**Background**

A toy maker with its own factory wants a radio-controlled tracked crawler truck at 1:14 for children from eight up. Its wheeled trucks get stuck on rugs, gravel and at the edge of the pond. The new truck should keep going there and still look like a real off-road truck close up. The factory has moulding, pressing, painting, die casting, printing, electronics assembly and packing. It buys from the usual suppliers of toy motors, cells, springs, rubber goods, turned parts and fasteners.

**Goals**

- 60,000 a year. It is a middle-priced toy, so every piece and minute of assembly counts.
- At least 0.8 m/s on level floor, and short climbs of 30°.
- With one corner on a 30 mm block, the other three stay on the ground.
- 20 mm ground clearance.
- Front steering that works at a standstill: 40° from lock to lock, against 70 N mm of scrub on carpet, with 100 N mm available.
- Wades through 50 mm of still water. It need not float.
- 15 minutes of play per charge.
- Survives falls from a 0.7 m table.

**Constraints**

- At most 330 x 210 x 185 mm with the steering straight, and 600 g ready to run.
- Owners can fit the maker's four existing wheels instead of tracks. These have a 7 mm hex socket, 6 mm deep, and a 2.6 mm centre screw.
- It uses the stock 4.8 V, 500 mAh nickel-cadmium pack: 51 x 57.2 x 14.6 mm, 64 g, with a JST RCY plug.
- It obeys the maker's two-channel 2.4 GHz transmitter.
- ASTM F963 toy safety. The battery opens only with a tool, and opening it leaves no loose small pieces.

## Design

### What the brief asks in newtons

At the 600 g limit the truck weighs 5.9 N. A 30° slope takes 5.9 x sin 30° = 2.9 N, plus track drag. The 30 mm block tilts one axle against the other by about 11.5° over a 148 mm track. Steering needs 100 N mm at the pivots. Water at 50 mm reaches the axles, so the electronics and pack must sit higher.

### Tracks that come off like wheels

| Question | Chosen | Alternative | Why it loses |
|---|---|---|---|
| Running gear | Four track modules on hex hubs | Two full-length tracks | Cannot take the four wheels, and steers by skidding |
| Drive | One motor in each axle | One motor in the tub | Needs sliding, jointed shafts to both moving axles, past the battery |
| Axle location | Four links and two shocks an axle | Axle on a centre pivot | Rolls but cannot rise, so a landing goes straight into the tub |
| Steering return | Motor with angle sensor | Motor with centring spring | The spring must beat 70 N mm of scrub, so the motor needs 140; it gives 114 |
| Body panels | 0.4 mm pressed sheet | 1.1 mm moulded panels | At 1:14, 1.1 mm reads as 15 mm plate |

The axles stand 190 mm apart. Each module is about 104 mm long, which leaves 86 mm between front and rear belts. The hubs are 47 mm above ground.

### Pulling and climbing

A 130 motor turns at 13,000 rpm free and stalls at 4.4 N mm. Three spur stages, 10:30, 10:28 and 11:33, give 25.2:1. After losses I count on 80 N mm at the shaft at stall and 20 N mm in running.

- **Speed:** one sprocket turn moves 16 lugs of 8.74 mm, or 140 mm. At running torque the motor holds about 75 % of 516 rpm, so 387 / 60 x 0.140 = 0.90 m/s.
- **Pull:** 80 N mm / 22.3 mm = 3.6 N an axle, 7.2 N in all. With drag the slope takes 33 + 20 = 53 N mm an axle, of 80. That is above running torque, so climbs must be short.
- **Last gear stage:** 80 / 8.25 = 9.7 N on the 11-tooth pinion, and 9.7 / (3.2 x 0.5 x 0.23) = 26 MPa at the tooth root, which damp nylon takes, as it yields near 45 MPa.

The shaft is solid, with no differential. One belt may therefore get the whole 3.6 N. To jump a paddle it must stretch by 5 mm, which takes about 4.5 N. That saves a tensioner, with a thin margin; if it jumps in tests, the belt must be stiffer.

At the front, a slotted cup drives a ball with two pegs whose centre lies on the kingpin line. The price is a speed ripple of about 8 % at full lock.

### Steering against a carpet

The third motor drives 156.6:1 through three identical compound gears and a toothed sector. At a quarter of stall torque and 66 % efficiency it gives 1.1 x 156.6 x 0.66 = 114 N mm. A preloaded spring between sector and lever opens at 105 N mm and passes 165 at most, so a blow on a track loads the teeth no harder than that. Collars on the tie bar stop the kingpins at 22° each way.

### Letting the axles move

Links 45 mm long end in balls that sit in moulded wells, shut by pegs on the neighbouring piece. Each shock closes by 4.5 mm, until its foot meets the tube, and opens by 2 mm. On the block each axle rolls 5.7°. The left and right shocks then differ by at most 2 x 33 x sin 5.7° x cos 39° = 5.1 mm, of the 6.5 mm available: with one open by 2 mm, the other closes by 3.1 mm. The spring has 0.6 mm wire, 8.4 mm mean diameter and 9 coils: 70,000 x 0.6⁴ / (8 x 8.4³ x 9) = 0.21 N/mm. Pressed 3.5 mm as drawn, four carry 1.4 N of body; its weight must be summed and the springs matched. The modules also rock by 20° on their hubs.

### Keeping water from the board

The board lies in a tub whose underside is 58.5 mm above ground. The lid closes on a 1.5 mm O-ring in a groove 1.15 mm deep, a squeeze of 23 %. The push switch sits in a silicone boot. The battery bay is open to damp, but its door hangs at 56.9 mm at ride height, and the pack's underside, on the door's ribs, at 60.6 mm. Each millimetre that the shocks close lowers the tub by about 2.16 mm. Fully closed, they leave the pack at 60.6 - 4.5 x 2.16 = 50.9 mm, though the door dips to 47 mm. Shorter feet that let them close by 6.5 mm would put the pack at 47 mm, in the water. The gearboxes have lapped seams that keep grit out, and drain holes. The motors run wet when it wades.

### Pieces and how they are made

At 60,000 a year nearly everything is injection moulded, so shapes are drafted, cored to about 1 mm walls and, the lid apart, split to need few slides.

| Pieces | Material | Process | What it asks of the shape |
|---|---|---|---|
| Axle halves, steering box and lever, link caps, shock caps and tubes | ABS | Injection moulding | Housings split on the shaft or joint plane |
| Tub, lid, door, link keepers, cockpit, cage, tail box, spare rim, track frames, sprockets, inner rollers | PP | Injection moulding | Cage in sides, top and guard; partings follow the bars |
| Pinions, first and output gears, sector, gear plate, cups, stubs, hub adapters, pivot balls | Acetal | Injection moulding | Wheel gates no wider than a tooth tip |
| Second gears, links, knuckles, tie bar, drag link, lever shaft, outer rollers, shock feet | PA6 | Injection moulding | Links gated away from their balls |
| Belts, spare tyre | TPE | Injection moulding | Belt on two plugs, tread in four slides |
| Switch boot | Silicone | Compression moulding | Open-ended cup |
| Roof, hood, sides | Aluminium 5052-H32, 0.4 mm | Stamping, deburring, then paint | Shallow forms; one flat side panel for both sides |
| Axle shafts, shock rods | Steel C10C | Cut wire; cold heading | Knurls under pressed pieces, not in the model yet |
| Springs | Stainless steel | Coiling | Closed ends or two legs |

Bought: motors, pack, switch, angle sensor, O-ring, gear pins, connectors, grommets, screws and the M2 insert. The two-layer board is etched and reflowed.

### Leads across moving axles

Two wires go to each drive motor and five to the steering box, with slack for the travel. Their finished plugs pass 7.8 mm holes, which split grommets then close. The plugs are keyed. The battery leads are folded beside the pack, so the connector comes out to be parted.

### Building it and opening it again

1. Fit switch and board to the tub.
2. Lay tie bar, gears, motor, shaft and lower links in the bottom axle halves; close them; cap the upper links; add the steering box.
3. Hang both axles on the tub and screw on the keepers.
4. Lay the O-ring, plug in the leads, screw the lid on from below and fit the shocks.
5. Peg the cage round the cockpit, screw it on and add the panels.
6. Screw on the track modules; fit pack and door.

One screw frees each module. With the shocks' top screws out, four screws from below release lid and body together.

### Check against the brief

| Target | Verdict |
|---|---|
| Size | Met: about 299 x 190 x 165 mm, the spare tyre included |
| 600 g | Met: 450 g nominal; the pieces add up to nearer 500 g, to be weighed |
| 0.8 m/s | 0.90 m/s by calculation, at an assumed 20 N mm; 27 would leave only 0.8, so the drag must be measured |
| 30° climb | Torque met; grip to be tested |
| 30 mm block | Met: it takes 5.1 of 6.5 mm of shock travel, and the springs shift only 0.2 N from a track |
| 20 mm clearance | Met: 25 mm under the front skid |
| Steering | 44° met; 105 N mm before the spring opens, a thin margin that the wire's tolerance can use up: more preload to be worked out, then tested |
| 50 mm water | The board stays above it, and so does the pack, by 0.9 mm with the shocks fully closed, a thin margin that 0.4 mm on a foot uses up: longer feet to be worked out; that and motor life to be tested |
| 15 minutes | Allows 2.0 A on average; the drives take about 0.75 A on the level; to be tested |
| 0.7 m fall, ASTM F963 | To be tested; the door's screw is captive |
| Wheels | Screw met; the 7.0 mm hex has no play yet and must be matched to the maker's socket; room beside the rocking pegs to be tested |
| Pack, transmitter | Bay and connector fit; pairing to be tested |
| Cost | Not costed; pieces and assembly minutes to be priced before release |

Weak spots, all still open:

- The motors get wet, and the battery bay dips lower when the shocks close. Their long feet stop them while the pack is still above 50 mm; this makes landings harder.
- Without a differential the tracks scrub in turns; belt wear to be tested.
- The slim tie bar bows if one track is jammed; it must be thicker, with room for it in the bumper.
- The sheet panels have bare edges, which need deburring. They can cut a child's hand, so before release the painted panels must pass a sharp-edge test, also after the falls.
- The cadmium pack rules out sale in the EU; the buyer has yet to say whether that market is wanted.

design.py (build123d, millimetres) builds the pieces and their assembly, and ends with product, the parts list, where each made piece names the folder of its shop programs. Its other words: bodies: what moves as one, the first standing still; joins: how the copies of a body hold; joints: a tree, each at 0 in the pose drawn; stops: copies that meet at the end of a range; loops: pins that close a linkage; couples: gears, screws, belts and cables; springs: their two ends; cables: drawn only; order: each copy with the way it comes from, and how far; show: about six seconds of the product at work; yearly: how many are made in a year; spec: the ratings, loads, sizes and flows of such a product; drives: what moves each axis. Part 1 of 4:

FILE: design.py
"""Radio-controlled 1:14 crawler on four track modules: two driven rigid axles, front steering, four-link suspension."""

import math

from build123d import *


# ---- Moulding and fastening
WALL = 1.1
THIN = 0.9
DRAFT = 1.0
RIB_DRAFT = 0.6
LEAD_IN = 0.3
PILOT_17, PILOT_2, PILOT_23, PILOT_26 = 1.35, 1.6, 1.85, 2.05  # for thread-forming screws 1.7, 2, 2.3 and 2.6
CLEAR_17, CLEAR_2, CLEAR_23, CLEAR_26 = 1.9, 2.2, 2.5, 2.8
HEAD_ROOM_17, HEAD_ROOM_2 = 3.5, 4.2
BOSS_D = 4.6
PIN_D, PIN_RUN, PIN_PRESS = 2, 2.15, 1.92  # ISO 2338 pins and knurled motor shafts, their running and their pressed bores
PEG_PRESS, PEG_RING, PEG_NOSE = 0.08, 0.2, 1.1  # a pressed peg and its retaining ring, over the hole's size, and its length past the hole
GROMMET_D, GROMMET_HOLE, GROMMET_FLANGE_D, GROMMET_FLANGE_T, GROMMET_PITCH = 8.2, 7.8, 9.4, 0.6, 1.6  # each lead's plug passes the hole, and a split grommet then shuts it
LAP, LAP_H, LAP_PLAY, DRAIN_D = 0.5, 0.8, 0.1, 1.6  # the overlapping joints of the gearboxes, which keep splashes and grit out, and their drains

# ---- Layout: x forward, y left
AXLE_X = 95
HUB_Z = 47
TRACK_Y = 74
KINGPIN_Y = 47

# ---- Track module: origin on the hub in the belt's middle, y up, z outward
SPROCKET_R, SPROCKET_DRUM_R, SPROCKET_HALF, SPROCKET_WALL, PADDLES, PADDLE_T = 22.5, 18, 6.5, 0.8, 16, 1.4
ROLLER_D, ROLLER_W, ROLLER_Z, ROLLER_WEB, ROLLER_SPOKES = 16, 6, 12, 2.8, 5
ROLLER_PITCH, ROLLER_DROP, IDLER_X, IDLER_DROP = 21, 35.8, 41, 14.5
ROLLERS = [(IDLER_X, -IDLER_DROP), (ROLLER_PITCH, -ROLLER_DROP), (0, -ROLLER_DROP), (-ROLLER_PITCH, -ROLLER_DROP), (-IDLER_X, -IDLER_DROP)]
SPINDLE_D, SPINDLE_TIP_D, SPINDLE_GRIP = 3.1, 2.3, 4.2
BELT_W, BELT_WEB, BELT_BEAD, TREAD_H, TREAD_ROWS = 39, 1.1, 2.2, 2, 33
BOW_UPPER, BOW_LOWER = 130, 65  # inside radii of the belt's free runs: it is 1 mm longer than its taut path, and 5 mm too short to ride over the paddles
LUGS, LUG_H, LUG_HALF, GUIDE_H, GUIDE_HALF = 29, 4.2, 4.5, 2.7, ROLLER_Z - 0.6
BEAM_IN, BEAM_OUT, BEAM_W = 10.2, 11.3, 7
DISC_D, DISC_T, DISC_NOTCHES = 29, 1.4, 8
OUTER_ARM_Z, OUTER_DISC_Z, INNER_ARM_Z, INNER_DISC_Z, SKIRT = 18.5, 21, 14.5, 15.5, 2.5
ARM_TIP_X, ARM_PAD_X, ARM_TOP_Y, ARM_LOW_Y = 31, 21, -5.5, -18
FRAME_POSTS, FRAME_SCREW_Z = [(31, -24.5), (-31, -24.5)], 3
OUTER_SLEEVE_D, INNER_SLEEVE_D, SLEEVE_STEP = 8.4, 11.4, 9
HUB_HEX, HUB_HEX_L, HUB_JOURNAL_D = 7, 6, 8.2  # 7 mm wheel hex
ROCK, ROCK_PEG_R, ROCK_PEG_D, ROCK_PEG_Y, ROCK_ROOT_L = 20, 10, 4, 61.5, 4.2

# ---- 130 motor
MOTOR_D, MOTOR_FLATS, MOTOR_L = 20.1, 15.1, 25
MOTOR_NOSE_D, MOTOR_NOSE_L, MOTOR_TAIL_D, MOTOR_TAIL_L = 6.15, 1.7, 10, 2.3
MOTOR_SHAFT_D, MOTOR_SHAFT_L = 2, 10
TERMINAL_W, TERMINAL_H, TERMINAL_L = 8.5, 1.4, 4.5

# ---- Gearing, greased like the shafts' journals
MODULE, TOOTH_THINNING, CENTRE_PLAY = 0.5, 0.03, 0.1
PINION_T, FIRST_T, FIRST_PINION_T, SECOND_T, SECOND_PINION_T, OUTPUT_T, SECTOR_T = 10, 30, 10, 28, 11, 33, 58
GEAR_STACK, GEAR_FACE, OUTPUT_FACE, PINION_L, GEAR_PIN_L, LONG_PIN_L = 12, 3, 3.2, 4, 15, 24
FIRST_WHEEL_Z, SECOND_WHEEL_Z, OUTPUT_WHEEL_Z, FIRST_END, HUB_PROUD = 0.4, 4.6, 8.4, 8.2, 0.4
END_PLAY = 0.15  # between a hub and its thrust face
STACK_GAP = 3  # from the motor's face to the gear stack


def centres(a, b):
    return MODULE * (a + b) / 2 + CENTRE_PLAY


def apex(a, ra, b, rb, side):
    """The point ra from a and rb from b, left (1) or right (-1) of the line from a to b."""
    d = math.dist(a, b)
    along = (d * d + ra * ra - rb * rb) / (2 * d)
    off, ux, uy = side * math.sqrt(ra * ra - along * along), (b[0] - a[0]) / d, (b[1] - a[1]) / d
    return a[0] + along * ux - off * uy, a[1] + along * uy + off * ux


def polar(r, angle, about=(0, 0)):
    return about[0] + r * math.cos(math.radians(angle)), about[1] + r * math.sin(math.radians(angle))


def bearing(a, b):
    return math.degrees(math.atan2(b[1] - a[1], b[0] - a[0]))


# ---- Axles: origin in the middle of the shaft, +x away from the tub; the halves meet at z = 0
BOX_X0, BOX_X1, BOX_Y, BOX_H, SUMP_H = -34, 11.5, 24, 11.3, 18.5
MOTOR_X, MOTOR_FACE_Y, MOTOR_CORNER_R = -22, 6, 0.8
STACK_Y = MOTOR_FACE_Y + STACK_GAP
SECOND_AT = (-centres(SECOND_PINION_T, OUTPUT_T), 0)
FIRST_AT = apex(SECOND_AT, centres(FIRST_PINION_T, SECOND_T), (MOTOR_X, 0), centres(PINION_T, FIRST_T), 1)
GEAR_PIN_Y = STACK_Y + (GEAR_STACK - GEAR_PIN_L) / 2
SHAFT_D, SHAFT_RUN, SHAFT_PRESS, FRONT_SHAFT_Y, REAR_SHAFT_Y = 3, 3.15, 2.92, 42, 65
MOTOR_LEAD_AT, TURRET_D, TURRET_TOP, WIRE_D, SENSOR_WIRE_D = (MOTOR_X + 1.2, -14.2), 12, 13.8, 1.1, 0.8
CHANNEL_X, CHANNEL_Y, FORK_Z, FORK_H, CUP_Y = 6.7, 39.5, 8.1, 10.3, 35
KINGPIN_D, KNUCKLE_D, KNUCKLE_RIM, KNUCKLE_END = 3.6, 15.8, 2.5, 11
DRAG_ARM, TIE_ARM, ARM_H, ROD_BAR_D = 23, 19, 5.2, 3
LOCK, LOCK_STOP_Y, TIE_COLLAR_D, TIE_COLLAR_T = 22, 23.8, 7.4, 2  # the kingpins' angle each way, and its stops in the bumper
STUB_BALL_D, STUB_PEG_D, STUB_COLLAR = 5, 2, 5.4
TUBE_D, TUBE_Y = 10, 57.5
BUMPER_X, BUMPER_Y, BUMPER_CORNER, BUMPER_H, SKID_H = 33, 26, 7, 13, 22
STUDS, STUD_D, STUD_H = [(BUMPER_X - 2.6, 9 * (k - 1.5)) for k in range(4)], 2.6, 1.2
PLINTH_H, AXLE_EAR_H, AXLE_EAR_T = 17, 7.2, 2.5
FRONT_EARS, REAR_EARS, BACK_EARS = [(8.5, 27), (8.5, -27)], [(6.5, 50), (6.5, -50)], [(-36.1, 17), (-36.1, -17)]

# ---- Steering box, in the front axle's frame; its halves meet at x = 0; points are (y, z)
CASE_BACK, CASE_FRONT, NOSE_X, NOSE_DISC_D, NOSE_DISC_H = -16, 11.5, 36, 20, 2
CASE_RIGHT, CASE_LEFT, CASE_TOP, CASE_SHOULDER = -22, 23, 48, 44
RIDGES, RIDGE_D, RIDGE_BACK, RIDGE_FRONT = [(-12, 48.5), (16, 53)], 7.4, -10, 15
CASE_SCREW_X, CORNER_SCREW, CORNER_SCREW_X = -2, (-17.6, 21), 9
FOOT_T, KEY_T, KEY_H, KEY_Y = 2, 1.6, 2.6, (CASE_RIGHT + 3.7, CASE_LEFT - 3.7)
STEER_MOTOR_AT, STEER_MOTOR_X, SECTOR_AT = (11.5, 34), 7.5, (-14, 29)
LEVER_X0, LEVER_X1, LEVER_L, LEVER_HUB_D = 12, 17, 22.5, 8.6
# A servo of 157:1. The first and third gears share a pin, the second has its own, and a sensor reads the sector
STEER_GEAR_AT = apex(SECTOR_AT, centres(FIRST_PINION_T, SECTOR_T), STEER_MOTOR_AT, centres(PINION_T, FIRST_T), 1)
MIDDLE_GEAR_AT = apex(STEER_GEAR_AT, centres(FIRST_PINION_T, FIRST_T), STEER_MOTOR_AT, 10, -1)
STEER_STACK_X, STEER_STEP = STEER_MOTOR_X - STACK_GAP, SECOND_WHEEL_Z - FIRST_WHEEL_Z
PLATE_T, PLATE_RIGHT, PLATE_POSTS = 1.4, -2, [(15, 43), (15, 25)]
LONG_PIN_X, MIDDLE_PIN_X = 9.5, 3.7  # their front ends
SECTOR_AIM = bearing(SECTOR_AT, STEER_GEAR_AT)
SECTOR_X0, SECTOR_TEETH, SECTOR_TAIL_D, SPIGOT_D, SPIGOT_X = -11.6, 11, 3, 4.4, 5.5
SECTOR_HALF = 180 * SECTOR_TEETH / SECTOR_T
LEVER_SHAFT_D, LEVER_FLATS = 5, 3.8
SENSOR_W, SENSOR_TOP, SENSOR_T, SENSOR_TABS, SENSOR_PITCH = 11, 6.5, 2.1, 1.5, 2.5
SENSOR_ROTOR_D, SENSOR_SHAFT_D, SENSOR_FLAT = 6.4, 4, 3.5  # SV01 rotary sensor, with a 4 mm D hole
# The servo saver: a spring clasps one blade of the sector and one of the lever's shaft, and opens when a track is struck
SAVER_WIRE, SAVER_R, SAVER_TURNS, SAVER_PITCH, SAVER_LEG, SAVER_TOE = 1.1, 4.5, 6.5, 1.2, 10, 15
SAVER_FREE = 80  # its preload, in degrees: 105 N mm, and 165 when it is opened from lock to lock
SAVER_WIND = 360 * SAVER_TURNS + 2 * SAVER_TOE
SAVER_AIM, SAVER_X, SAVER_H, SAVER_ARM_X = -36, -6.95, SAVER_PITCH * SAVER_WIND / 360, 2.6
SECTOR_BLADE, SHAFT_BLADE, SAVER_SEAT_D, SAVER_ARM_T = (5.35, 7.6), (7.9, 10.6), 9.8, 3.6
SECTOR_HEEL, SHAFT_HEEL, HEEL_GAP = -18, 7, 1.5  # a heel widens each blade toward the leg that bears on its tip, and ends short of that leg
LEAD_NOTCH_Y, LEAD_NOTCH_D = 5, 2.9

# ---- Tub: origin in the middle of its underside
TUB_X, TUB_Z = -9, 58.5
TUB_L, TUB_W, TUB_H, TUB_R = 80, 64, 29, 4
BAY_L, FLOOR_Z = 53, 17  # four AA cells side by side
FLOOR_TOP = FLOOR_Z + WALL
COLUMNS, COLUMN_D = [(x, y) for x in (-31, 31) for y in (-35.4, 35.4)], 6.5
LID_EAR_D, LID_SCREW_Z = 4.4, TUB_H - 2.6
FLANGE, FLANGE_T, LID_FLANGE_T, LID_H, LID_EAR_T = 2.4, 2.2, 1.2, 10.5, 8.5
CORD_D, GROOVE_W, GROOVE_H, GROOVE_OUT = 1.5, 1.9, 1.15, 0.65  # O-ring 88 x 1.5, squeezed by 23 % in a groove that it fills to 81 %
LID_Z = TUB_Z + TUB_H
TOWER_Y, TOWER_H = 26.5, 13.5
LID_LEADS = {"front": (33, -5.5), "steering": (33, 5.5), "rear": (-33, 4)}
KEEPER_T, KEEPER_X, KEEPER_SCREWS = 1.6, 27.8, [(x, way * y) for x, y in ((34, 7.6), (30.6, 21.8)) for way in (1, -1)]
SWITCH_X, SWITCH_W, SWITCH_H, BUTTON_D, BUTTON_L, SWITCH_TRAVEL = 33.5, 8.5, 8.5, 3.4, 4.3, 1.5
BOOT_T, BOOT_BAND, BOOT_H, DOME_D, TONGUE_W = 0.75, 1, 6, 5.8, 6.2
DOOR_TAB_L, DOOR_TAB_Y, DOOR_TAB_W, DOOR_SWING = 2.2, 14, 7, 9
PACK, PACK_Y, PACK_PLAY = (51, 57.2, 14.6), 1.5, 0.3  # four AA cells in a sleeve
DOOR_RIB_X, DOOR_RIB_H = 23.5, FLOOR_Z - PACK[2] - PACK_PLAY
DOOR_SCREW_L, WAIST_D, WAIST_L, DOOR_HOLE, INSERT_D, INSERT_L = 6, 1.4, 2.8, 1.7, 3, 4  # a captive M2 screw in a brass insert
TROUGH_X, TROUGH_Y, TROUGH_Z = 23.4, -20.7, 21  # room above the pack for its connector
SUPPLY_LEAD_AT, SOCKET_AT, SOCKET, PLUG_BODY = (-18, -25.7), (15, -25.7, 18.8), (6.4, 4, 17), 7  # JST RCY
BOARD_L, BOARD_W, BOARD_T, BOARD_Z, BOARD_HOLES = 58, 40, 1.0, 23, [(-25, -16), (25, 16)]
HEADER, HEADER_X, PLUG_OUT = (7.6, 5.9, 4.8), 28, 2  # JST PH side-entry header, its mouth, and what stands out of it
SENSOR_HEADER, SENSOR_HEADER_AT, SENSOR_PLUG_OUT = (3.5, 6, 4.5), (-15, 10), 1.2  # JST ZH top-entry header
PLUG_GRIP, PAD_PITCH = 0.02, 4.2
HEADERS = {"front": (1, -4), "steering": (1, 4), "rear": (-1, 4), "switch": (-1, -9)}  # the board's end, and y
SUPPLY_PADS, ANTENNA_PAD = (-17.5, -16), (-8, -2)

# ---- Suspension
LINK_L, LINK_W, LINK_BALL_D, LINK_NECK_D = 45, 4.6, 5, 2.6
WELL_BORE, WELL_D, WELL_PEG_D, WELL_CORE_D = 5.2, 7.8, 2.6, 2.5
LOWER_PIVOT, UPPER_PIVOT = (35, 26, 3.2), (35, 16, 19.5)  # on the tub
LOWER_Y, LOWER_Z, UPPER_Y, UPPER_Z, UPPER_RIM = {1: 30, -1: 33.5}, -8, 7, 20, 3.6  # on the front and rear axles
CAP_T, WELL_LID_T = 1.5, 2
SHOCK_Y, SHOCK_TOP_Z, SHOCK_LOW_Z, SHOCK_RUN = 33, 97.5, 7.5, 35
SHOCK_TOP_X = {1: 41, -1: -53}  # front, rear
SHOCK_L = math.hypot(SHOCK_RUN, SHOCK_TOP_Z - HUB_Z - SHOCK_LOW_Z)
STROKE, SAG = 4.5, 2  # the shocks' closing, which ends with the pack still 51 mm above ground, and their opening
COLLAR_D, SHOCK_TUBE_D, ROD_D, ROD_HEAD_D, ROD_HEAD_H = 10, 7.3, 2, 3.8, 1.2
TUBE_TOP, CROSS_SCREW_S, COLLAR_END, GUIDE_S, TUBE_END, SEAT_S, ROD_END = 8, 12.5, 17, 30.5, 35.5, 47, 48.5  # along the shock from its top eye
SPRING_D, SPRING_WIRE, SPRING_COILS, SPRING_FREE = 9, 0.6, 9, 33.5
SWING = {  # room for the left side's balls to swing, sideways and up and down; it covers all that the shocks' stops allow
    1: {"lower": ((-13.5, 11), (-5, 17)), "upper": ((-2.5, 1.5), (-4.5, 14)), "shock": ((-5.5, 3.5), (-4, 13.5)), "axle": ((-12, 9), (-13, 5))},
    -1: {"lower": ((-11.5, 9.5), (-17, 5.5)), "upper": ((-1.5, 1), (-15, 5)), "shock": ((-5, 3.5), (-12, 3.5)), "axle": ((-9.5, 7), (-4, 12))}}
PIVOT_D, PIVOT_IN, PIVOT_OUT, PIVOT_FLANGE_D = 6.4, 3.1, 2.3, 7.6
EYE_BORE, EYE_D, EYE_T, LUG_D = 6.6, 9.4, 3.3, 5.4
LUG_Y = SHOCK_Y - PIVOT_IN


def well_x(end, pivot, y, z):
    """Where a link from that pivot of the tub meets the front (1) or rear (-1) axle, in the axle's frame."""
    run = math.sqrt(LINK_L ** 2 - (y - pivot[1]) ** 2 - (HUB_Z + z - TUB_Z - pivot[2]) ** 2)
    return end * TUB_X + pivot[0] + run - AXLE_X


LOWER_X = {end: well_x(end, LOWER_PIVOT, LOWER_Y[end], LOWER_Z) for end in (1, -1)}
UPPER_X = {end: well_x(end, UPPER_PIVOT, UPPER_Y, UPPER_Z) for end in (1, -1)}
SHOCK_X = {end: end * SHOCK_TOP_X[end] + SHOCK_RUN - AXLE_X for end in (1, -1)}
LOWER_AIM = {end: bearing(LOWER_PIVOT, (LOWER_X[end] + AXLE_X - end * TUB_X, LOWER_Y[end])) for end in (1, -1)}
UPPER_AIM = bearing(UPPER_PIVOT, (UPPER_X[1] + AXLE_X - TUB_X, UPPER_Y))
DRAG_LEVER_END = Vector(LEVER_X1 + PIVOT_IN, SECTOR_AT[0], SECTOR_AT[1] - LEVER_L)
DRAG_KNUCKLE_END = Vector(DRAG_ARM, -KINGPIN_Y, ARM_H / 2 + PIVOT_IN)
DRAG_L = (DRAG_KNUCKLE_END - DRAG_LEVER_END).length


def lever_turn(lock):
    """The steering lever's angle at that angle of the kingpins."""
    x, y = polar(DRAG_ARM, lock, (0, -KINGPIN_Y))
    reach = math.sqrt(DRAG_L ** 2 - (x - DRAG_LEVER_END.X) ** 2)
    return 90 + bearing(SECTOR_AT, apex(SECTOR_AT, LEVER_L, (y, DRAG_KNUCKLE_END.Z), reach, 1))


STEER = [round(lever_turn(way * (LOCK - 0.1)), 1) for way in (-1, 1)]

# ---- Body, in the truck's frame. The nodes of the left cage side:
BAR_D, NODE_D, PEG_D, STEM_D, PANEL_T = 2.8, 3.3, 2.6, 3.4, 0.4
SIDE_Y, DECK_Z, PANEL_Y = 40.5, 128.5, 42.6
SIDE_NODES = {
    "roof rear": (-50.5, 32, 160), "roof front": (-11, 32, 158),
    "c foot": (-48.5, SIDE_Y, DECK_Z), "deck": (-32, SIDE_Y, DECK_Z), "b foot": (0, SIDE_Y, DECK_Z), "a foot": (19, SIDE_Y, 131), "cowl": (25.5, SIDE_Y, 131.4),
    "sill rear": (-40, SIDE_Y, 104), "sill bend": (-31.5, SIDE_Y, 98.5), "sill front": (22, SIDE_Y, 99.5), "wing rear": (22, SIDE_Y, 106.5),
    "wing mid": (38, 37.5, 109), "wing front": (64, 33, 113.5), "chin": (76, 26, 116), "jaw": (82.5, 21.5, 118.5), "nose": (83, 21.5, 127),
    "brace top": (47, 38.5, 135.2), "hood side": (56, 37.5, 136.8), "hood front": (66, 31.5, 133.2),
    "knee": (-69, 34, 120), "knee top": (-71, 34.5, 129.5), "cross": (-85, 30, 130), "tail top": (-96, 28, 130), "tail low": (-96, 28, 120), "tail mid": (-86, 30, 120)}
SIDE_BARS = [
    ("c foot", "roof rear", "roof front", "a foot"), ("roof front", "b foot"), ("roof rear", "cross", "tail low", "tail mid", "knee", "sill rear"),
    ("tail low", "tail top", "cross", "knee top", "c foot", "deck", "b foot", "a foot", "cowl", "brace top", "hood side", "hood front", "nose"), ("knee", "knee top"),
    ("c foot", "sill rear", "sill bend", "sill front", "wing rear", "a foot"), ("wing rear", "wing mid", "wing front", "chin", "jaw", "nose"), ("wing mid", "brace top"), ("hood front", "chin")]
TOP_JOINTS, COCKPIT_JOINTS, TAIL_JOINTS = ("roof rear", "roof front", "cowl", "hood front", "nose", "knee top", "tail top"), ("deck", "b foot"), ("tail low", "tail mid")
WINDOW_Y = 14
ROOF_KNEE, PEAK, SCREEN_FOOT, HOOD_NOSE = (-13.5, WINDOW_Y, 158.3), (-2.5, 0, 155), (29.5, 18, 132.6), (66.5, 12, 129.6)  # nodes of the cage's top
SOCKET_HALF, JOINT_IN, PEG_L, GUARD_PEG_L = 2, 4.5, 2.6, 4.5  # a side's socket, the cross member's end node inboard of it, and the pegs' grips
PANEL_SCREWS = [(-45.5, 125.5), (-36.5, 105.5), (18, 127.5), (20, 106.5)]
CAGE_SCREWS, CAGE_BOSS_Y, CAGE_LUG_Y = PANEL_SCREWS[1::2], SIDE_Y - 2.6, 30.4  # the lower panel screws go on through the cage into lugs of the lid
PANEL_CORNER = 1.5
SIDE_PANEL = [(-50.5, 129.5), (0, 130), (22, 132.5), (25, 100.5), (19, 97), (-32.5, 96.5), (-40, 101)]
GUARD_X, GUARD_BACK, LAMP_Y, LAMP_D, LAMP_Z = 92, 88, 7, 13, 127
GUARD_NODES = {"ear": (90.5, 29, 140.5), "shoulder": (GUARD_X, 19, 134.5), "corner": (GUARD_X, 14, 120)}
BODY_POSTS, BODY_POST_D, POST_COLLAR_D, POST_COLLAR_Z = [(x, y) for x in (-39, 36.5) for y in (-22, 22)], 7, 8.2, 110.5
DECK_T, COCKPIT_X0, COCKPIT_X1, COCKPIT_Y, COCKPIT_FLOOR, SEAT_Y = 0.8, -45, 22, 37.5, 105, 17
FILLERS, FILLER_D = [(-39.5, 30), (-39.5, -30)], 6.5
SEAT_BACK = [(COCKPIT_FLOOR, -26.5, -13, 12, 3), (128, -26.1, -17.6, 11.4, 2.4), (134, -26, -19, 11.2, 0.6), (139, -25.9, -20.2, 7, 0.3), (146.5, -25.7, -20.8, 6.4, 0.3), (148, -25, -21.6, 5.2, 0.3)]  # z, back, front, half width, bolster
WHEEL_X, WHEEL_D, WHEEL_LEAN = 9.5, 13, 35
SPARE_D, SPARE_W, SPARE_RIM_D, SPARE_SHOULDER, SPARE_BLOCKS, SPARE_LEAN, SPARE_AT = 62, 21, 30, 6, 26, 35, (-117, 0, 126.5)
SPARE = Plane(SPARE_AT, x_dir=(math.cos(math.radians(SPARE_LEAN)), 0, math.sin(math.radians(SPARE_LEAN))), z_dir=(-math.sin(math.radians(SPARE_LEAN)), 0, math.cos(math.radians(SPARE_LEAN))))
TAIL_X0, TAIL_X1, TAIL_Y, TAIL_LOW, TAIL_TOP, RAMP_Y = -113, -82, 23.5, 114, 126, 9
# The pressed panels' undersides: the stations across, then for each x the heights at them
ROOF_FORM = ((0, 18, 21, 24, 35), {
    -58: (162.4, 162.4, 162.4, 162.4, 162.4), -46: (162.4, 162.4, 162.4, 162.4, 162.4), -42: (163, 163, 162.2, 162.2, 162.2), -23: (162, 162, 161.1, 161.1, 161.1),
    -20: (160.9, 160.9, 160.9, 160.9, 160.9), -15: (160.4, 160.4, 160.4, 160.4, 160.4), -7: (158.8, 159.8, 160.1, 160.4, 160.4), 3: (156, 157.5, 158, 158.5, 159)})
ROOF_OUTLINE = [(-54.5, 33), (-7, 33), (0.5, 0)]
LOUVRES, LOUVRE_X, LOUVRE_PITCH, LOUVRE_L, LOUVRE_W, LOUVRE_H = 5, -29, 7, 8, 3, 0.45
HOOD_FORM = ((0, 9, 13, 23, 32, 46), {
    19: (137.4, 137.4, 137.2, 136, 134, 134), 29: (137.4, 137.4, 137.2, 136, 134, 134), 44: (139, 139, 139, 138.3, 137.4, 137), 47: (137.9, 137.9, 139.3, 138.8, 137.9, 137.6),
    57: (138.3, 138.3, 140, 139.7, 139.3, 139), 63: (135.3, 135.3, 136.6, 135.7, 135.7, 135.7), 69: (131.6, 131.6, 132, 135.7, 135.7, 135.7), 74: (128.5, 128.5, 128.8, 133, 133, 133)})
HOOD_OUTLINE = [(28, 0), (26.5, 16), (21.7, 43), (57, 39.5), (68, 33), (69.5, 23), (71.5, 13)]

# ======== Features. Each works on the part that is being built.
PLAN, SIDE, END = Plane.XY, Plane.XZ, Plane.YZ  # sketches in (x, y), (x, z), (y, z); heights are then z, y, x
CORES = []  # every pocket and hole that has been cut, with the way it opens: the steel of its mould


def outline(points, r=0):
    area = sum(a[0] * b[1] - b[0] * a[1] for a, b in zip(points, [*points[1:], points[0]]))
    with BuildSketch() as sketch:
        Polygon(*(points if area > 0 else points[::-1]), align=None)
        if r:
            fillet(sketch.vertices(), r)
    return sketch.sketch


def oblong(x0, x1, y0, y1, r=0):
    return outline([(x0, y0), (x1, y0), (x1, y1), (x0, y1)], r)


def octagon(x0, x1, y0, y1, corner):
    with BuildSketch() as sketch:
        add(oblong(x0, x1, y0, y1))
        chamfer(sketch.vertices(), corner)
    return sketch.sketch


def discs(d, *spots):
    with BuildSketch() as sketch:
        with Locations(*(spots or [(0, 0)])):
            Circle(d / 2)
    return sketch.sketch


def capsule(a, b, w):
    with BuildSketch() as sketch:
        with Locations(((a[0] + b[0]) / 2, (a[1] + b[1]) / 2)):
            SlotCenterToCenter(math.dist(a, b), w, rotation=bearing(a, b))
    return sketch.sketch


def hexagon(flats):
    return outline([polar(flats / math.sqrt(3), 60 * k) for k in range(6)])


def arc_slot(r, middle, half, w):
    with BuildSketch() as sketch:
        SlotArc(Edge.make_three_point_arc(*(polar(r, middle + k * half) for k in (-1, 0, 1))), w)
    return sketch.sketch


def ring_of(sketch, count, start=0):
    """A polar pattern of a sketch."""
    return Sketch([Rot(0, 0, start + 360 * k / count) * face for k in range(count) for face in sketch.faces()])


def both_sides(half):
    """An outline from its half at +y."""
    return [*half, *[(x, -y) for x, y in half[::-1] if y]]


def drafted(sketch, a, b, on=PLAN, draft=DRAFT, edge=0):
    """The sketch at height a, extruded to b: it narrows by the draft, and its far edge is rounded."""
    a, b = (-a, -b) if on is SIDE else (a, b)
    solids = []
    for face in sketch.faces():
        face = face if face.normal_at().Z > 0 else -face
        solid = Solid.extrude_taper(face, (0, 0, abs(b - a)), draft) if draft else Solid.extrude(face, (0, 0, abs(b - a)))
        if edge:
            solid = solid.fillet(edge, solid.faces().sort_by(Axis.Z)[-1].edges())
        solids.append(on.offset(a).location * (solid if b > a else solid.mirror(Plane.XY)))
    return solids


def revolved(profile, at=(0, 0), on=PLAN):
    """A profile of (radius, height), turned about the normal through at."""
    face = Face(Wire.make_polygon([(r, 0, -h if on is SIDE else h) for r, h in profile]))
    return on.location * Pos(*at) * Solid.revolve(face, 360, Axis.Z)


def cut(solids, a, b, on=PLAN):
    """Takes away solids that open at height a."""
    CORES.extend((solid, on.z_dir * math.copysign(1, b - a if on is SIDE else a - b)) for solid in solids)
    add(solids, mode=Mode.SUBTRACT)


def pad(sketch, a, b, on=PLAN, draft=DRAFT, edge=0):
    add(drafted(sketch, a, b, on, draft, edge))


def rib(sketch, root, tip, on=PLAN):
    pad(sketch, root, tip, on, RIB_DRAFT)


def pocket(sketch, mouth, floor, on=PLAN, draft=DRAFT, edge=0):
    cut(drafted(sketch, mouth, floor, on, draft, edge), mouth, floor, on)


def turned(profile, at=(0, 0), on=PLAN):
    add(revolved(profile, at, on))


def bore(d, spots, mouth, floor, on=PLAN, lead=LEAD_IN):
    """Holes with a lead-in at the mouth."""
    entry = [(d / 2 + lead, mouth), (d / 2, mouth + math.copysign(lead, floor - mouth))] if lead else [(d / 2, mouth)]
    cut([revolved([(0, mouth), *entry, (d / 2, floor), (0, floor)], at, on) for at in spots], mouth, floor, on)


def pilot(d, spots, mouth, floor, on=PLAN, lead=0.2):
    """Drafted holes for thread-forming screws; d is their size half-way down."""
    taper = abs(floor - mouth) / 2 * math.tan(math.radians(RIB_DRAFT))
    profile = [(0, mouth), (d / 2 + taper + lead, mouth), (d / 2 + taper, mouth + math.copysign(lead, floor - mouth)), (d / 2 - taper, floor), (0, floor)]
    cut([revolved(profile, at, on) for at in spots], mouth, floor, on)


def ringed_peg(d, root, grip, way=1):
    """The profile of a pressed peg, from its root to its tip, with a ring that springs out behind the hole."""
    r, ring = d / 2, (d - PEG_PRESS + PEG_RING) / 2
    return [(radius, root + way * h) for radius, h in [(r, 0), (r, grip), (ring, grip + 0.1), (ring, grip + 0.5), (r - LEAD_IN, grip + PEG_NOSE), (0, grip + PEG_NOSE)]]


def peg_hole(d, spots, mouth, grip, far, on=PLAN):
    """The hole for such a peg, opened out behind its grip."""
    bore(d - PEG_PRESS, spots, mouth, mouth + grip, on, 0.2)
    bore(d + 0.3, spots, far, mouth + grip, on, 0)


def bar(a, b, d=BAR_D, short=0.0):
    way = (Vector(b) - Vector(a)).normalized()
    return Solid.make_cylinder(d / 2, (Vector(b) - Vector(a)).length - 2 * short, Plane(Vector(a) + way * short, z_dir=way))


def ball(at, d):
    return Pos(*at) * Solid.make_sphere(d / 2)


ORIGIN = [(0, 0)]


# ======== Track module
def belt_line(offset):
    """The belt's run, offset from its inside face: over the sprocket, bowed to each idler and road wheel, and flat below."""
    roller = ROLLER_D / 2
    wheels = [((0, 0), SPROCKET_R), (ROLLERS[0], roller), (ROLLERS[1], roller)]
    bows = [(apex(a, r - ra, b, r - rb, -1), r) for ((a, ra), (b, rb)), r in zip(zip(wheels, wheels[1:]), (BOW_UPPER, BOW_LOWER))]
    arcs = [wheels[0], bows[0], wheels[1], bows[1], wheels[2]]
    turns = [bearing(bows[i][0], wheels[k][0]) for i, k in ((0, 0), (0, 1), (1, 1), (1, 2))]
    turns = [180 - turns[0], *turns, -90]
    right = [[polar(r + offset, t, centre) for t in (t0, (t0 + t1) / 2, t1)] for (centre, r), t0, t1 in zip(arcs, turns, turns[1:])]
    left = [[(-x, y) for x, y in arc[::-1]] for arc in right[:0:-1]]
    return Wire([*(Edge.make_three_point_arc(*arc) for arc in right), Edge.make_line(right[-1][-1], left[0][0]), *(Edge.make_three_point_arc(*arc) for arc in left)])


def belt_stations(offset, count):
    """Planes at even steps round the belt, the first on top: x along the belt, y across it, z outward."""
    line = belt_line(offset)
    top = line.param_at_point((0, SPROCKET_R + offset, 0))
    for k in range(count):
        spot, along = line @ (t := (top + k / count) % 1), line % t
        out = along.cross(Vector(0, 0, 1))
        yield Plane(spot, x_dir=along, z_dir=out if out.dot(spot - Vector(0, -IDLER_DROP)) > 0 else -out)


def tread_block(y0, y1):
    """A block with a serrated leading edge."""
    teeth = max(round((y1 - y0) / 3), 1)
    step = (y1 - y0) / teeth
    return outline([(-1.1, y1), (-1.1, y0), *[(1.5 if k % 2 else 0.4, y0 + k * step / 2) for k in range(2 * teeth + 1)]])


def make_belt():
    half = BELT_W / 2
    rows = [[(-14.5, -3), (3, 14.5)], [(-17.5, -14), (-6, 6), (14, 17.5)], [(-16.5, -13), (-9.5, -3.5), (3.5, 9.5), (13, 16.5)]]
    with BuildPart() as belt:
        extrude(Face(belt_line(BELT_WEB)), half, both=True)
        for z in (-half, half - BELT_WEB):  # edge beads
            extrude(Face(belt_line(BELT_BEAD)).moved(Pos(0, 0, z)), BELT_WEB, dir=(0, 0, 1))
        extrude(Face(belt_line(0)), half, both=True, mode=Mode.SUBTRACT)
        blocks = [[solid for span in row for solid in drafted(tread_block(*span), -0.5, TREAD_H, draft=0)] for row in rows]
        step = drafted(oblong(-2.9, -1.9, -half + 0.6, half - 0.6), -0.6, 0.5, draft=0)
        notches = [solid for y in (-half, half - 2.2) for solid in drafted(oblong(-2.3, 1, y, y + 2.2), -0.4, TREAD_H - 0.1, draft=0)]
        add([place.location * solid for k, place in enumerate(belt_stations(BELT_WEB, TREAD_ROWS)) for solid in blocks[k % len(rows)] + step + notches * (k % len(rows) == 0)])
        lug, guide = [drafted(outline([(-root, 0.4), (root, 0.4), (tip, -high), (-tip, -high)]), -reach, reach, SIDE, 0)
                      for root, tip, high, reach in ((1.2, 0.75, LUG_H, LUG_HALF), (0.8, 0.5, GUIDE_H, GUIDE_HALF))]
        # steep drive lugs; every second one has wings that guide the belt between the rollers
        add([place.location * solid for k, place in enumerate(belt_stations(0, LUGS)) for solid in lug + guide * (k % 2)])
    return belt.part


def make_sprocket():
    inner_end, rim = INNER_DISC_Z + 0.2, SPROCKET_DRUM_R - SPROCKET_WALL - 0.1
    with BuildPart() as sprocket:
        for end in (SPROCKET_HALF, -SPROCKET_HALF):
            rib(discs(2 * SPROCKET_DRUM_R), 0, end)
            rib(ring_of(oblong(rim + 0.4, SPROCKET_R, -PADDLE_T / 2, PADDLE_T / 2, 0.3), PADDLES, 180 / PADDLES), 0, end)
        pocket(discs(2 * rim), SPROCKET_HALF, SPROCKET_WALL / 2)
        pocket(discs(2 * rim), -SPROCKET_HALF, -SPROCKET_WALL / 2)
        pocket(ring_of(discs(9, (11.8, 0)), 6), THIN, -THIN, draft=0)
        inner, outer = INNER_SLEEVE_D / 2, OUTER_SLEEVE_D / 2
        turned([(0, -inner_end), (inner - 0.4, -inner_end), (inner - 0.13, LEAD_IN - inner_end), (inner, -SLEEVE_STEP), (inner + 0.18, 0),
                (outer + 0.1, 0), (outer, SLEEVE_STEP), (outer - 0.13, OUTER_DISC_Z - LEAD_IN), (outer - 0.4, OUTER_DISC_Z), (0, OUTER_DISC_Z)])
        rib(ring_of(oblong(outer - 0.5, outer + 1.6, -0.55, 0.55), 6, 30), 0, SLEEVE_STEP)  # ribs whose ends locate the frames
        rib(ring_of(oblong(inner - 0.5, inner + 1.6, -0.55, 0.55), 6, 30), 0, -SLEEVE_STEP)
        pocket(discs(HUB_JOURNAL_D + 0.7), -inner_end, -HUB_HEX_L)
        bore(HUB_JOURNAL_D + 0.7, ORIGIN, -inner_end, 0.5 - inner_end)
        pocket(hexagon(HUB_HEX + 0.2), -HUB_HEX_L, 0, draft=RIB_DRAFT)
        pocket(discs(5.8), OUTER_DISC_Z, WALL, draft=RIB_DRAFT)
        bore(CLEAR_26, ORIGIN, WALL, 0, lead=0)
    return sprocket.part


def arm_outline(side, inset=0):
    """One arm of a track frame, from the hub disc to its square pad."""
    return outline([(side * x, y) for x, y in [(6, 3.5 - inset), (ARM_PAD_X + 2 - inset / 3, ARM_TOP_Y - inset), (ARM_TIP_X - inset, ARM_TOP_Y - inset), (ARM_TIP_X - inset, ARM_LOW_Y + inset),
                                               (ARM_PAD_X + inset, ARM_LOW_Y + inset), (ARM_PAD_X + inset, ARM_LOW_Y + 3.5 + inset / 2), (4, -6 + inset)]], 0.5)


def track_frame(arm_z, disc_z, sleeve_d, spindle_d):
    """What both frames share: the roller beam, two raised arms and the hub disc."""
    skirt_z = arm_z - SKIRT
    with BuildSketch() as beam:
        for a, b in zip(ROLLERS, ROLLERS[1:]):
            add(capsule(a, b, BEAM_W))
        for side in (1, -1):
            add(outline([(side * x, y) for x, y in [(ARM_PAD_X, ARM_LOW_Y + 0.6), (ARM_TIP_X - 0.6, ARM_LOW_Y + 0.6), (ARM_TIP_X - 0.6, ARM_TOP_Y - 3), ROLLERS[0], ROLLERS[1]]]))
    with BuildPart() as frame:
        pad(beam.sketch, BEAM_IN, BEAM_OUT, draft=0)
        rib(discs(DISC_D), skirt_z, disc_z)
        for side in (1, -1):
            rib(arm_outline(side), skirt_z, arm_z)
            rib(outline([(side * x, y) for x, y in [(ARM_TIP_X + 0.2, ARM_TOP_Y + 0.2), (ARM_TIP_X + 0.2, ARM_LOW_Y - 0.2), (ARM_PAD_X - 0.2, ARM_LOW_Y - 0.2), (ARM_PAD_X - 0.2, ARM_TOP_Y + 0.2)]], 0.5), BEAM_IN, arm_z - 0.3)
        for side in (1, -1):
            pocket(arm_outline(side, THIN), BEAM_IN, arm_z - 1.35, draft=RIB_DRAFT)
            pocket(oblong(side * (ARM_PAD_X + 3), side * (ARM_TIP_X - WALL), ARM_LOW_Y + WALL, ARM_TOP_Y - 2, 0.5), arm_z, arm_z - 0.4, draft=0)
        pocket(discs(DISC_D - 2 * THIN), skirt_z, disc_z - DISC_T, draft=RIB_DRAFT)
        rib(discs(sleeve_d + 2.9), disc_z - 1, SLEEVE_STEP + 0.2)
        pad(discs(spindle_d + 2.2, *ROLLERS), BEAM_IN, BEAM_IN - 1.8, draft=0)
        bore(spindle_d + 0.2, ROLLERS, BEAM_OUT, BEAM_IN - 1.8, lead=0.2)
        pocket(discs(sleeve_d + 0.45), SLEEVE_STEP + 0.2, disc_z, draft=RIB_DRAFT)
    return frame.part


def make_outer_frame():
    with BuildPart() as frame:
        add(track_frame(OUTER_ARM_Z, OUTER_DISC_Z, OUTER_SLEEVE_D, SPINDLE_D))
        pocket(ring_of(capsule((9.8, 0), (12, 0), 2.4), DISC_NOTCHES), OUTER_DISC_Z, OUTER_DISC_Z - 0.6, draft=0)
        bore(OUTER_SLEEVE_D + 3.4, ORIGIN, OUTER_DISC_Z, OUTER_DISC_Z - 0.6, lead=0.4)
        rib(discs(BOSS_D, *FRAME_POSTS), BEAM_IN, -1)
        pilot(PILOT_2, FRAME_POSTS, -1, 7)
    return frame.part


def make_inner_frame():
    """As the outer frame, but lower, with screw sleeves and the slots that limit rocking."""
    with BuildPart() as frame:
        add(track_frame(INNER_ARM_Z, INNER_DISC_Z, INNER_SLEEVE_D, SPINDLE_D - 0.4))
        pocket(ring_of(arc_slot(ROCK_PEG_R, 0, ROCK - 1, ROCK_PEG_D + 0.4), 2), INNER_DISC_Z, INNER_DISC_Z - DISC_T, draft=0)
        rib(discs(6.6, *FRAME_POSTS), BEAM_IN, 0)
        bore(BOSS_D - 0.1, FRAME_POSTS, 0, 1)  # pilots for the outer frame's posts
        pocket(discs(HEAD_ROOM_2 + 0.2, *FRAME_POSTS), BEAM_OUT, FRAME_SCREW_Z, draft=RIB_DRAFT)
        bore(CLEAR_2, FRAME_POSTS, FRAME_SCREW_Z, 1, lead=0)
    return frame.part


def roller_wheel():
    rib(discs(ROLLER_D), ROLLER_WEB, ROLLER_W)
    rib(discs(ROLLER_D), ROLLER_WEB, 0)
    pocket(discs(ROLLER_D - 2 * THIN + 0.1), ROLLER_W, ROLLER_WEB + THIN / 2, draft=RIB_DRAFT)
    pocket(discs(ROLLER_D - 2 * THIN + 0.1), 0, ROLLER_WEB - THIN / 2, draft=RIB_DRAFT)
    pocket(ring_of(discs(3.9, (4.8, 0)), ROLLER_SPOKES, 90), ROLLER_WEB + 1, ROLLER_WEB - 1, draft=0)
    pad(discs(4), ROLLER_WEB, ROLLER_W + 0.4, draft=RIB_DRAFT, edge=1)
    rib(discs(4.2), ROLLER_WEB, BEAM_OUT + 0.2 - ROLLER_Z)


def make_outer_roller():
    """It carries the spindle that runs in both frames."""
    shoulder, back = BEAM_OUT + 0.2 - ROLLER_Z, -BEAM_OUT - 0.2 - ROLLER_Z
    with BuildPart() as roller:
        roller_wheel()
        turned([(0, shoulder), (SPINDLE_D / 2, shoulder), (SPINDLE_D / 2 - 0.23, back), *ringed_peg(SPINDLE_TIP_D, back, SPINDLE_GRIP, -1)])
    return roller.part


def make_inner_roller():
    face = BEAM_OUT + 0.2 - ROLLER_Z
    with BuildPart() as roller:
        roller_wheel()
        peg_hole(SPINDLE_TIP_D, ORIGIN, face, SPINDLE_GRIP, ROLLER_W + 0.4)
    return roller.part


# ======== Gears
def tooth_edges(teeth, angle):
    """One involute tooth of 20 degrees, from root to root."""
    pitch = MODULE * teeth / 2
    base, root, tip = pitch * math.cos(math.radians(20)), pitch - 1.25 * MODULE, pitch + MODULE
    involute = lambda r: math.tan(a := math.acos(min(base / r, 1))) - a
    half = lambda r: math.degrees((math.pi * MODULE / 2 - TOOTH_THINNING) / (2 * pitch) + involute(pitch) - involute(r))
    low = max(base, root)
    flank = lambda side: [polar(r, angle + side * half(r)) for r in (low, (low + tip) / 2, tip)]
    up, down, feet = flank(-1), flank(1)[::-1], [polar(root, angle + side * half(root)) for side in (-1, 1)]
    edges = [Edge.make_three_point_arc(*up), Edge.make_line(up[-1], down[0]), Edge.make_three_point_arc(*down)]
    if base > root:
        edges = [Edge.make_line(feet[0], up[0]), *edges, Edge.make_line(down[-1], feet[1])]
    return edges, feet


def gear_outline(teeth, count=None):
    """A whole gear with a tooth on +x, or count teeth about +x, closed through the centre."""
    numbers = range(teeth) if count is None else range(-(count // 2), count // 2 + 1)
    each = [tooth_edges(teeth, 360 * k / teeth) for k in numbers]
    edges = [edge for (tooth, feet), (_, following) in zip(each, each[1:]) for edge in (*tooth, Edge.make_line(feet[1], following[0]))] + each[-1][0]
    last, first = each[-1][1][1], each[0][1][0]
    if count is None:
        return Sketch([Face(Wire([*edges, Edge.make_line(last, first)]))])
    corners = [last, polar(MODULE * teeth / 2 - 1, SECTOR_HALF), (0, 0), polar(MODULE * teeth / 2 - 1, -SECTOR_HALF), first]
    return Sketch([Face(Wire([*edges, *(Edge.make_line(a, b) for a, b in zip(corners, corners[1:]))]))])


def gear_wheel(teeth, z, hub_d, face=GEAR_FACE, recess_below=True):
    """A wheel whose web is recessed between rim and hub."""
    pad(gear_outline(teeth), z, z + face, draft=0)
    mouth, floor = (z, z + face - 1.6) if recess_below else (z + face, z + 1.6)
    cut([revolved([(hub_d / 2, mouth), (MODULE * teeth / 2 - 1.9, mouth), (MODULE * teeth / 2 - 2, floor), (hub_d / 2 + 0.1, floor)])], mouth, floor)


def stage_pinion(teeth, own_z, next_z, end):
    """The pinion on a wheel, on a shoulder that stays clear of the next wheel."""
    start = next_z - 0.5
    pad(discs(MODULE * (teeth + 2) + 0.2), own_z + GEAR_FACE, start, draft=0)
    pad(gear_outline(teeth), start, end, draft=0)


def make_pinion():
    with BuildPart() as pinion:
        pad(gear_outline(PINION_T), 0, PINION_L, draft=0)
        bore(PIN_PRESS, ORIGIN, 0, PINION_L, lead=0.15)
    return pinion.part


def make_first_gear():
    """The first stage of each axle, and three stages of the steering."""
    with BuildPart() as gear:
        gear_wheel(FIRST_T, FIRST_WHEEL_Z, 5)
        stage_pinion(FIRST_PINION_T, FIRST_WHEEL_Z, SECOND_WHEEL_Z, end := SECOND_WHEEL_Z + GEAR_FACE + 0.3)
        pad(discs(4.4), FIRST_WHEEL_Z, 0, draft=0)
        pad(discs(3.7), end, FIRST_END, draft=0)
        for mouth in (0, FIRST_END):
            pilot(PIN_RUN + 0.02, ORIGIN, mouth, FIRST_END / 2, lead=0.15)
    return gear.part


def make_second_gear():
    with BuildPart() as gear:
        gear_wheel(SECOND_T, SECOND_WHEEL_Z, 5)
        pad(discs(4.4), SECOND_WHEEL_Z, SECOND_WHEEL_Z - HUB_PROUD, draft=0)
        stage_pinion(SECOND_PINION_T, SECOND_WHEEL_Z, OUTPUT_WHEEL_Z, end := OUTPUT_WHEEL_Z + OUTPUT_FACE)
        pad(discs(4.2), end, GEAR_STACK, draft=0)
        bore(PIN_RUN, ORIGIN, SECOND_WHEEL_Z - HUB_PROUD, GEAR_STACK)
    return gear.part


def make_output_gear():
    with BuildPart() as gear:
        gear_wheel(OUTPUT_T, OUTPUT_WHEEL_Z, 6.4, OUTPUT_FACE, recess_below=False)
        rib(discs(6.4), OUTPUT_WHEEL_Z, 0)
        pad(discs(6), OUTPUT_WHEEL_Z + OUTPUT_FACE, GEAR_STACK, draft=0)
        bore(SHAFT_PRESS, ORIGIN, 0, GEAR_STACK)
    return gear.part


# ======== Shafts and hubs
def shaft(half):
    with BuildPart() as rod:
        Cylinder(SHAFT_D / 2, 2 * half)
        chamfer(rod.edges().filter_by(GeomType.CIRCLE), LEAD_IN)
    return rod.part


def make_front_shaft():
    return shaft(FRONT_SHAFT_Y)


def make_rear_shaft():
    return shaft(REAR_SHAFT_Y)


def make_drive_cup():
    """Origin on the kingpin line, z outward. Its two slots carry the stub's pegs."""
    back, seat, floor, rim = CUP_Y - KINGPIN_Y, FRONT_SHAFT_Y - KINGPIN_Y, -3.4, 2.4
    with BuildPart() as cup:
        turned([(0, back), (3.1, back), (3.2, seat - 0.6), (4.3, seat), (4.22, rim), (0, rim)])
        bore(STUB_BALL_D + 0.3, ORIGIN, rim, floor, lead=0.5)
        pocket(oblong(-STUB_PEG_D / 2 - 0.15, STUB_PEG_D / 2 + 0.15, -5, 5), rim, floor + 0.2, draft=RIB_DRAFT)
        bore(SHAFT_PRESS, ORIGIN, back, seat)
    return cup.part


def wheel_hex(start, end):
    """The journal and 7 mm hex that take a track or a wheel."""
    rib(discs(HUB_JOURNAL_D), start, end - HUB_HEX_L - 0.1)
    pad(hexagon(HUB_HEX), end - HUB_HEX_L - 0.1, end - 0.5, draft=0)
    pad(hexagon(HUB_HEX), end - 0.5, end, draft=30)


def make_stub_axle():
    end = TRACK_Y - KINGPIN_Y
    with BuildPart() as stub:
        Sphere(STUB_BALL_D / 2)
        Cylinder(STUB_PEG_D / 2, 8.2, rotation=(90, 0, 0))
        turned([(0, 1.5), (1.5, 1.5), (1.6, STUB_COLLAR - 0.8), (5, STUB_COLLAR), (5, STUB_COLLAR + THIN), (0, STUB_COLLAR + THIN)])
        wheel_hex(STUB_COLLAR + THIN, end)
        bore(PILOT_26, ORIGIN, end, STUB_COLLAR + 2)
    return stub.part


def make_hub_adapter():
    """Origin at the end of the axle tube."""
    start, end = 0.2, TRACK_Y - TUBE_Y
    with BuildPart() as hub:
        wheel_hex(start, end)
        bore(SHAFT_PRESS, ORIGIN, start, REAR_SHAFT_Y - TUBE_Y)
        bore(PILOT_26, ORIGIN, end, REAR_SHAFT_Y - TUBE_Y + 1.2)
    return hub.part

def make_knuckle():
    """Origin on the kingpin line: x forward, y along the kingpins, z outward. It serves both sides."""
    back = STUB_COLLAR + THIN + 0.2
    with BuildPart() as knuckle:
        rib(discs(KNUCKLE_D), 0, back + WALL)
        rib(discs(KNUCKLE_D), 0, -KNUCKLE_RIM)
        rib(discs(HUB_JOURNAL_D + 3.2), back + WALL, KNUCKLE_END)
        turned([(0, -FORK_H), (KINGPIN_D / 2 - LEAD_IN, -FORK_H), (KINGPIN_D / 2, LEAD_IN - FORK_H), (KINGPIN_D / 2, FORK_H - LEAD_IN), (KINGPIN_D / 2 - LEAD_IN, FORK_H), (0, FORK_H)], on=SIDE)
        for end in (2.3, -2.3):
            pad(oblong(7, DRAG_ARM, 0.1 - ARM_H / 2, ARM_H / 2 - 0.1), 0, end, edge=0.5)
        pad(discs(LUG_D - 0.2, (DRAG_ARM, 0), (TIE_ARM, 0)), -ARM_H / 2, ARM_H / 2, SIDE, 0)
        rib(oblong(-ROCK_PEG_R - 2.4, -7, -2.3, 2.3, 1.2), 0, KNUCKLE_END - 0.1)
        pad(discs(ROCK_PEG_D, (-ROCK_PEG_R, 0)), KNUCKLE_END - 0.1, ROCK_PEG_Y - KINGPIN_Y, draft=RIB_DRAFT, edge=0.4)
        pocket(discs(12.8), -KNUCKLE_RIM, back)
        bore(HUB_JOURNAL_D + 0.2, ORIGIN, back, KNUCKLE_END)
        bore(PILOT_23, [(DRAG_ARM, 0), (TIE_ARM, 0)], ARM_H / 2, -ARM_H / 2, SIDE, 0)
    return knuckle.part


# ======== Axle housings
def journal(d, at, y0, y1, side):
    """A half-round seat along y in the joint face."""
    cone = math.copysign(d / 40, y1 - y0)
    cut([revolved([(0, y0), (d / 2, y0 + cone), (d / 2, y1 - cone), (0, y1)], at, SIDE)], 0, side)


def well(at, mouth, aim, sill):
    """A cone-bottomed seat for a link's ball at (x, y, z), open at mouth, with a flared slot toward aim that runs sill past the ball's middle."""
    x, y, z = at
    way, r = math.copysign(1, z - mouth), WELL_BORE / 2
    cut([revolved([(0, mouth), (r + 0.7, mouth), (r + 0.2, mouth + way * 0.7), (r, z + way * r * 0.41), (r * 0.41, z + way * r), (0, z + way * r)], (x, y))], mouth, z)
    pocket(Pos(x, y) * Rot(0, 0, aim) * outline([(0.4, -1.75), (7, -3.2), (7, 3.2), (0.4, 1.75)]), mouth, z + way * sill, draft=RIB_DRAFT)


def gearbox_seam(end, inset):
    """The gearbox's outline on its joint face; the rear one has a bulge."""
    with BuildSketch() as plan:
        add(oblong(BOX_X0 + inset, BOX_X1 - inset, inset - BOX_Y, BOX_Y - inset, 3.5 - inset))
        if end < 0:
            add(bulge_outline(inset))
    return plan.sketch


def bulge_outline(inset=0):
    return oblong(BOX_X1 - 6, BOX_X1 + 4.5 - inset, inset - 9, 5 - inset, 3 - inset)


def lap_joint(side, end):
    """A lip on the bottom half stands inside the top half's wall, all round but for the shaft."""
    play = LAP_PLAY * (side > 0)
    with BuildSketch() as band:
        add(gearbox_seam(end, WALL - LAP - play))
        add(gearbox_seam(end, WALL + play), mode=Mode.SUBTRACT)
        Rectangle(SHAFT_RUN + 2 - 2 * play, 3 * BOX_Y, mode=Mode.SUBTRACT)
    if side > 0:
        pocket(band.sketch, 0, LAP_H + play, draft=0)
    else:
        pad(band.sketch, 0, LAP_H, draft=0)


def gearbox_outside(side, end):
    """The gearbox of the top (1) or bottom (-1) half of the front (1) or rear (-1) axle, with its ears, lugs and link wells."""
    pad(oblong(BOX_X0, BOX_X1, -BOX_Y, BOX_Y, 3.5), 0, side * BOX_H, edge=3)
    ears = BACK_EARS + (FRONT_EARS if end > 0 else REAR_EARS)
    pad(discs(BOSS_D, *ears), 0, AXLE_EAR_H if side > 0 else -AXLE_EAR_T)
    for x, y in BACK_EARS:
        pad(oblong(x, BOX_X0 + 0.6, y - 1.5, y + 1.5), 0, AXLE_EAR_H - 0.4 if side > 0 else 0.3 - AXLE_EAR_T)
    x, y = LOWER_X[end], LOWER_Y[end]
    for way in (1, -1):
        pad(capsule((x, way * y), (x + 0.6, way * (BOX_Y - 1.5)), WELL_D + 0.4), 0, WELL_LID_T if side > 0 else -WALL, draft=0)
    if side < 0:
        pad(oblong(-28, -5, MOTOR_FACE_Y + 0.6, BOX_Y - 0.4, 2.5), -BOX_H + 4, -SUMP_H, edge=2)
        pad(discs(WELL_D + 0.3, (x, y), (x, -y)), 0, LOWER_Z - WELL_BORE / 2 - THIN, draft=RIB_DRAFT, edge=2.5)
        for way, web in [(way, x + side_step) for way in (1, -1) for side_step in (2.2, -2.2)]:  # webs that tie each well to the box
            rib(oblong(web - 0.6, web + 0.6, way * (BOX_Y - 2.5), way * (y - 2.1)), 0, 3.2 - BOX_H)
        return
    for way in (1, -1):
        x, r = SHOCK_X[end], LUG_D / 2
        rib(oblong(x - r - 0.15, x + r + 0.15, way * (BOX_Y - 2), way * (LUG_Y + 0.02)), 0, SHOCK_LOW_Z)
        pad(discs(LUG_D, (x, SHOCK_LOW_Z)), way * (BOX_Y - 2), way * LUG_Y, SIDE, 0)
    rib(discs(WELL_D + 0.2, (UPPER_X[end], UPPER_Y), (UPPER_X[end], -UPPER_Y)), BOX_H - 0.5, UPPER_Z + UPPER_RIM)
    pad(discs(TURRET_D, MOTOR_LEAD_AT), BOX_H - 0.5, TURRET_TOP, edge=0.6)  # room over the motor's terminals
    rib(discs(BOSS_D, (UPPER_X[end], 0)), BOX_H - 0.5, UPPER_Z + UPPER_RIM)
    rib(oblong(UPPER_X[end] - 0.7, UPPER_X[end] + 0.7, -UPPER_Y + 3, UPPER_Y - 3), BOX_H - 0.5, UPPER_Z)
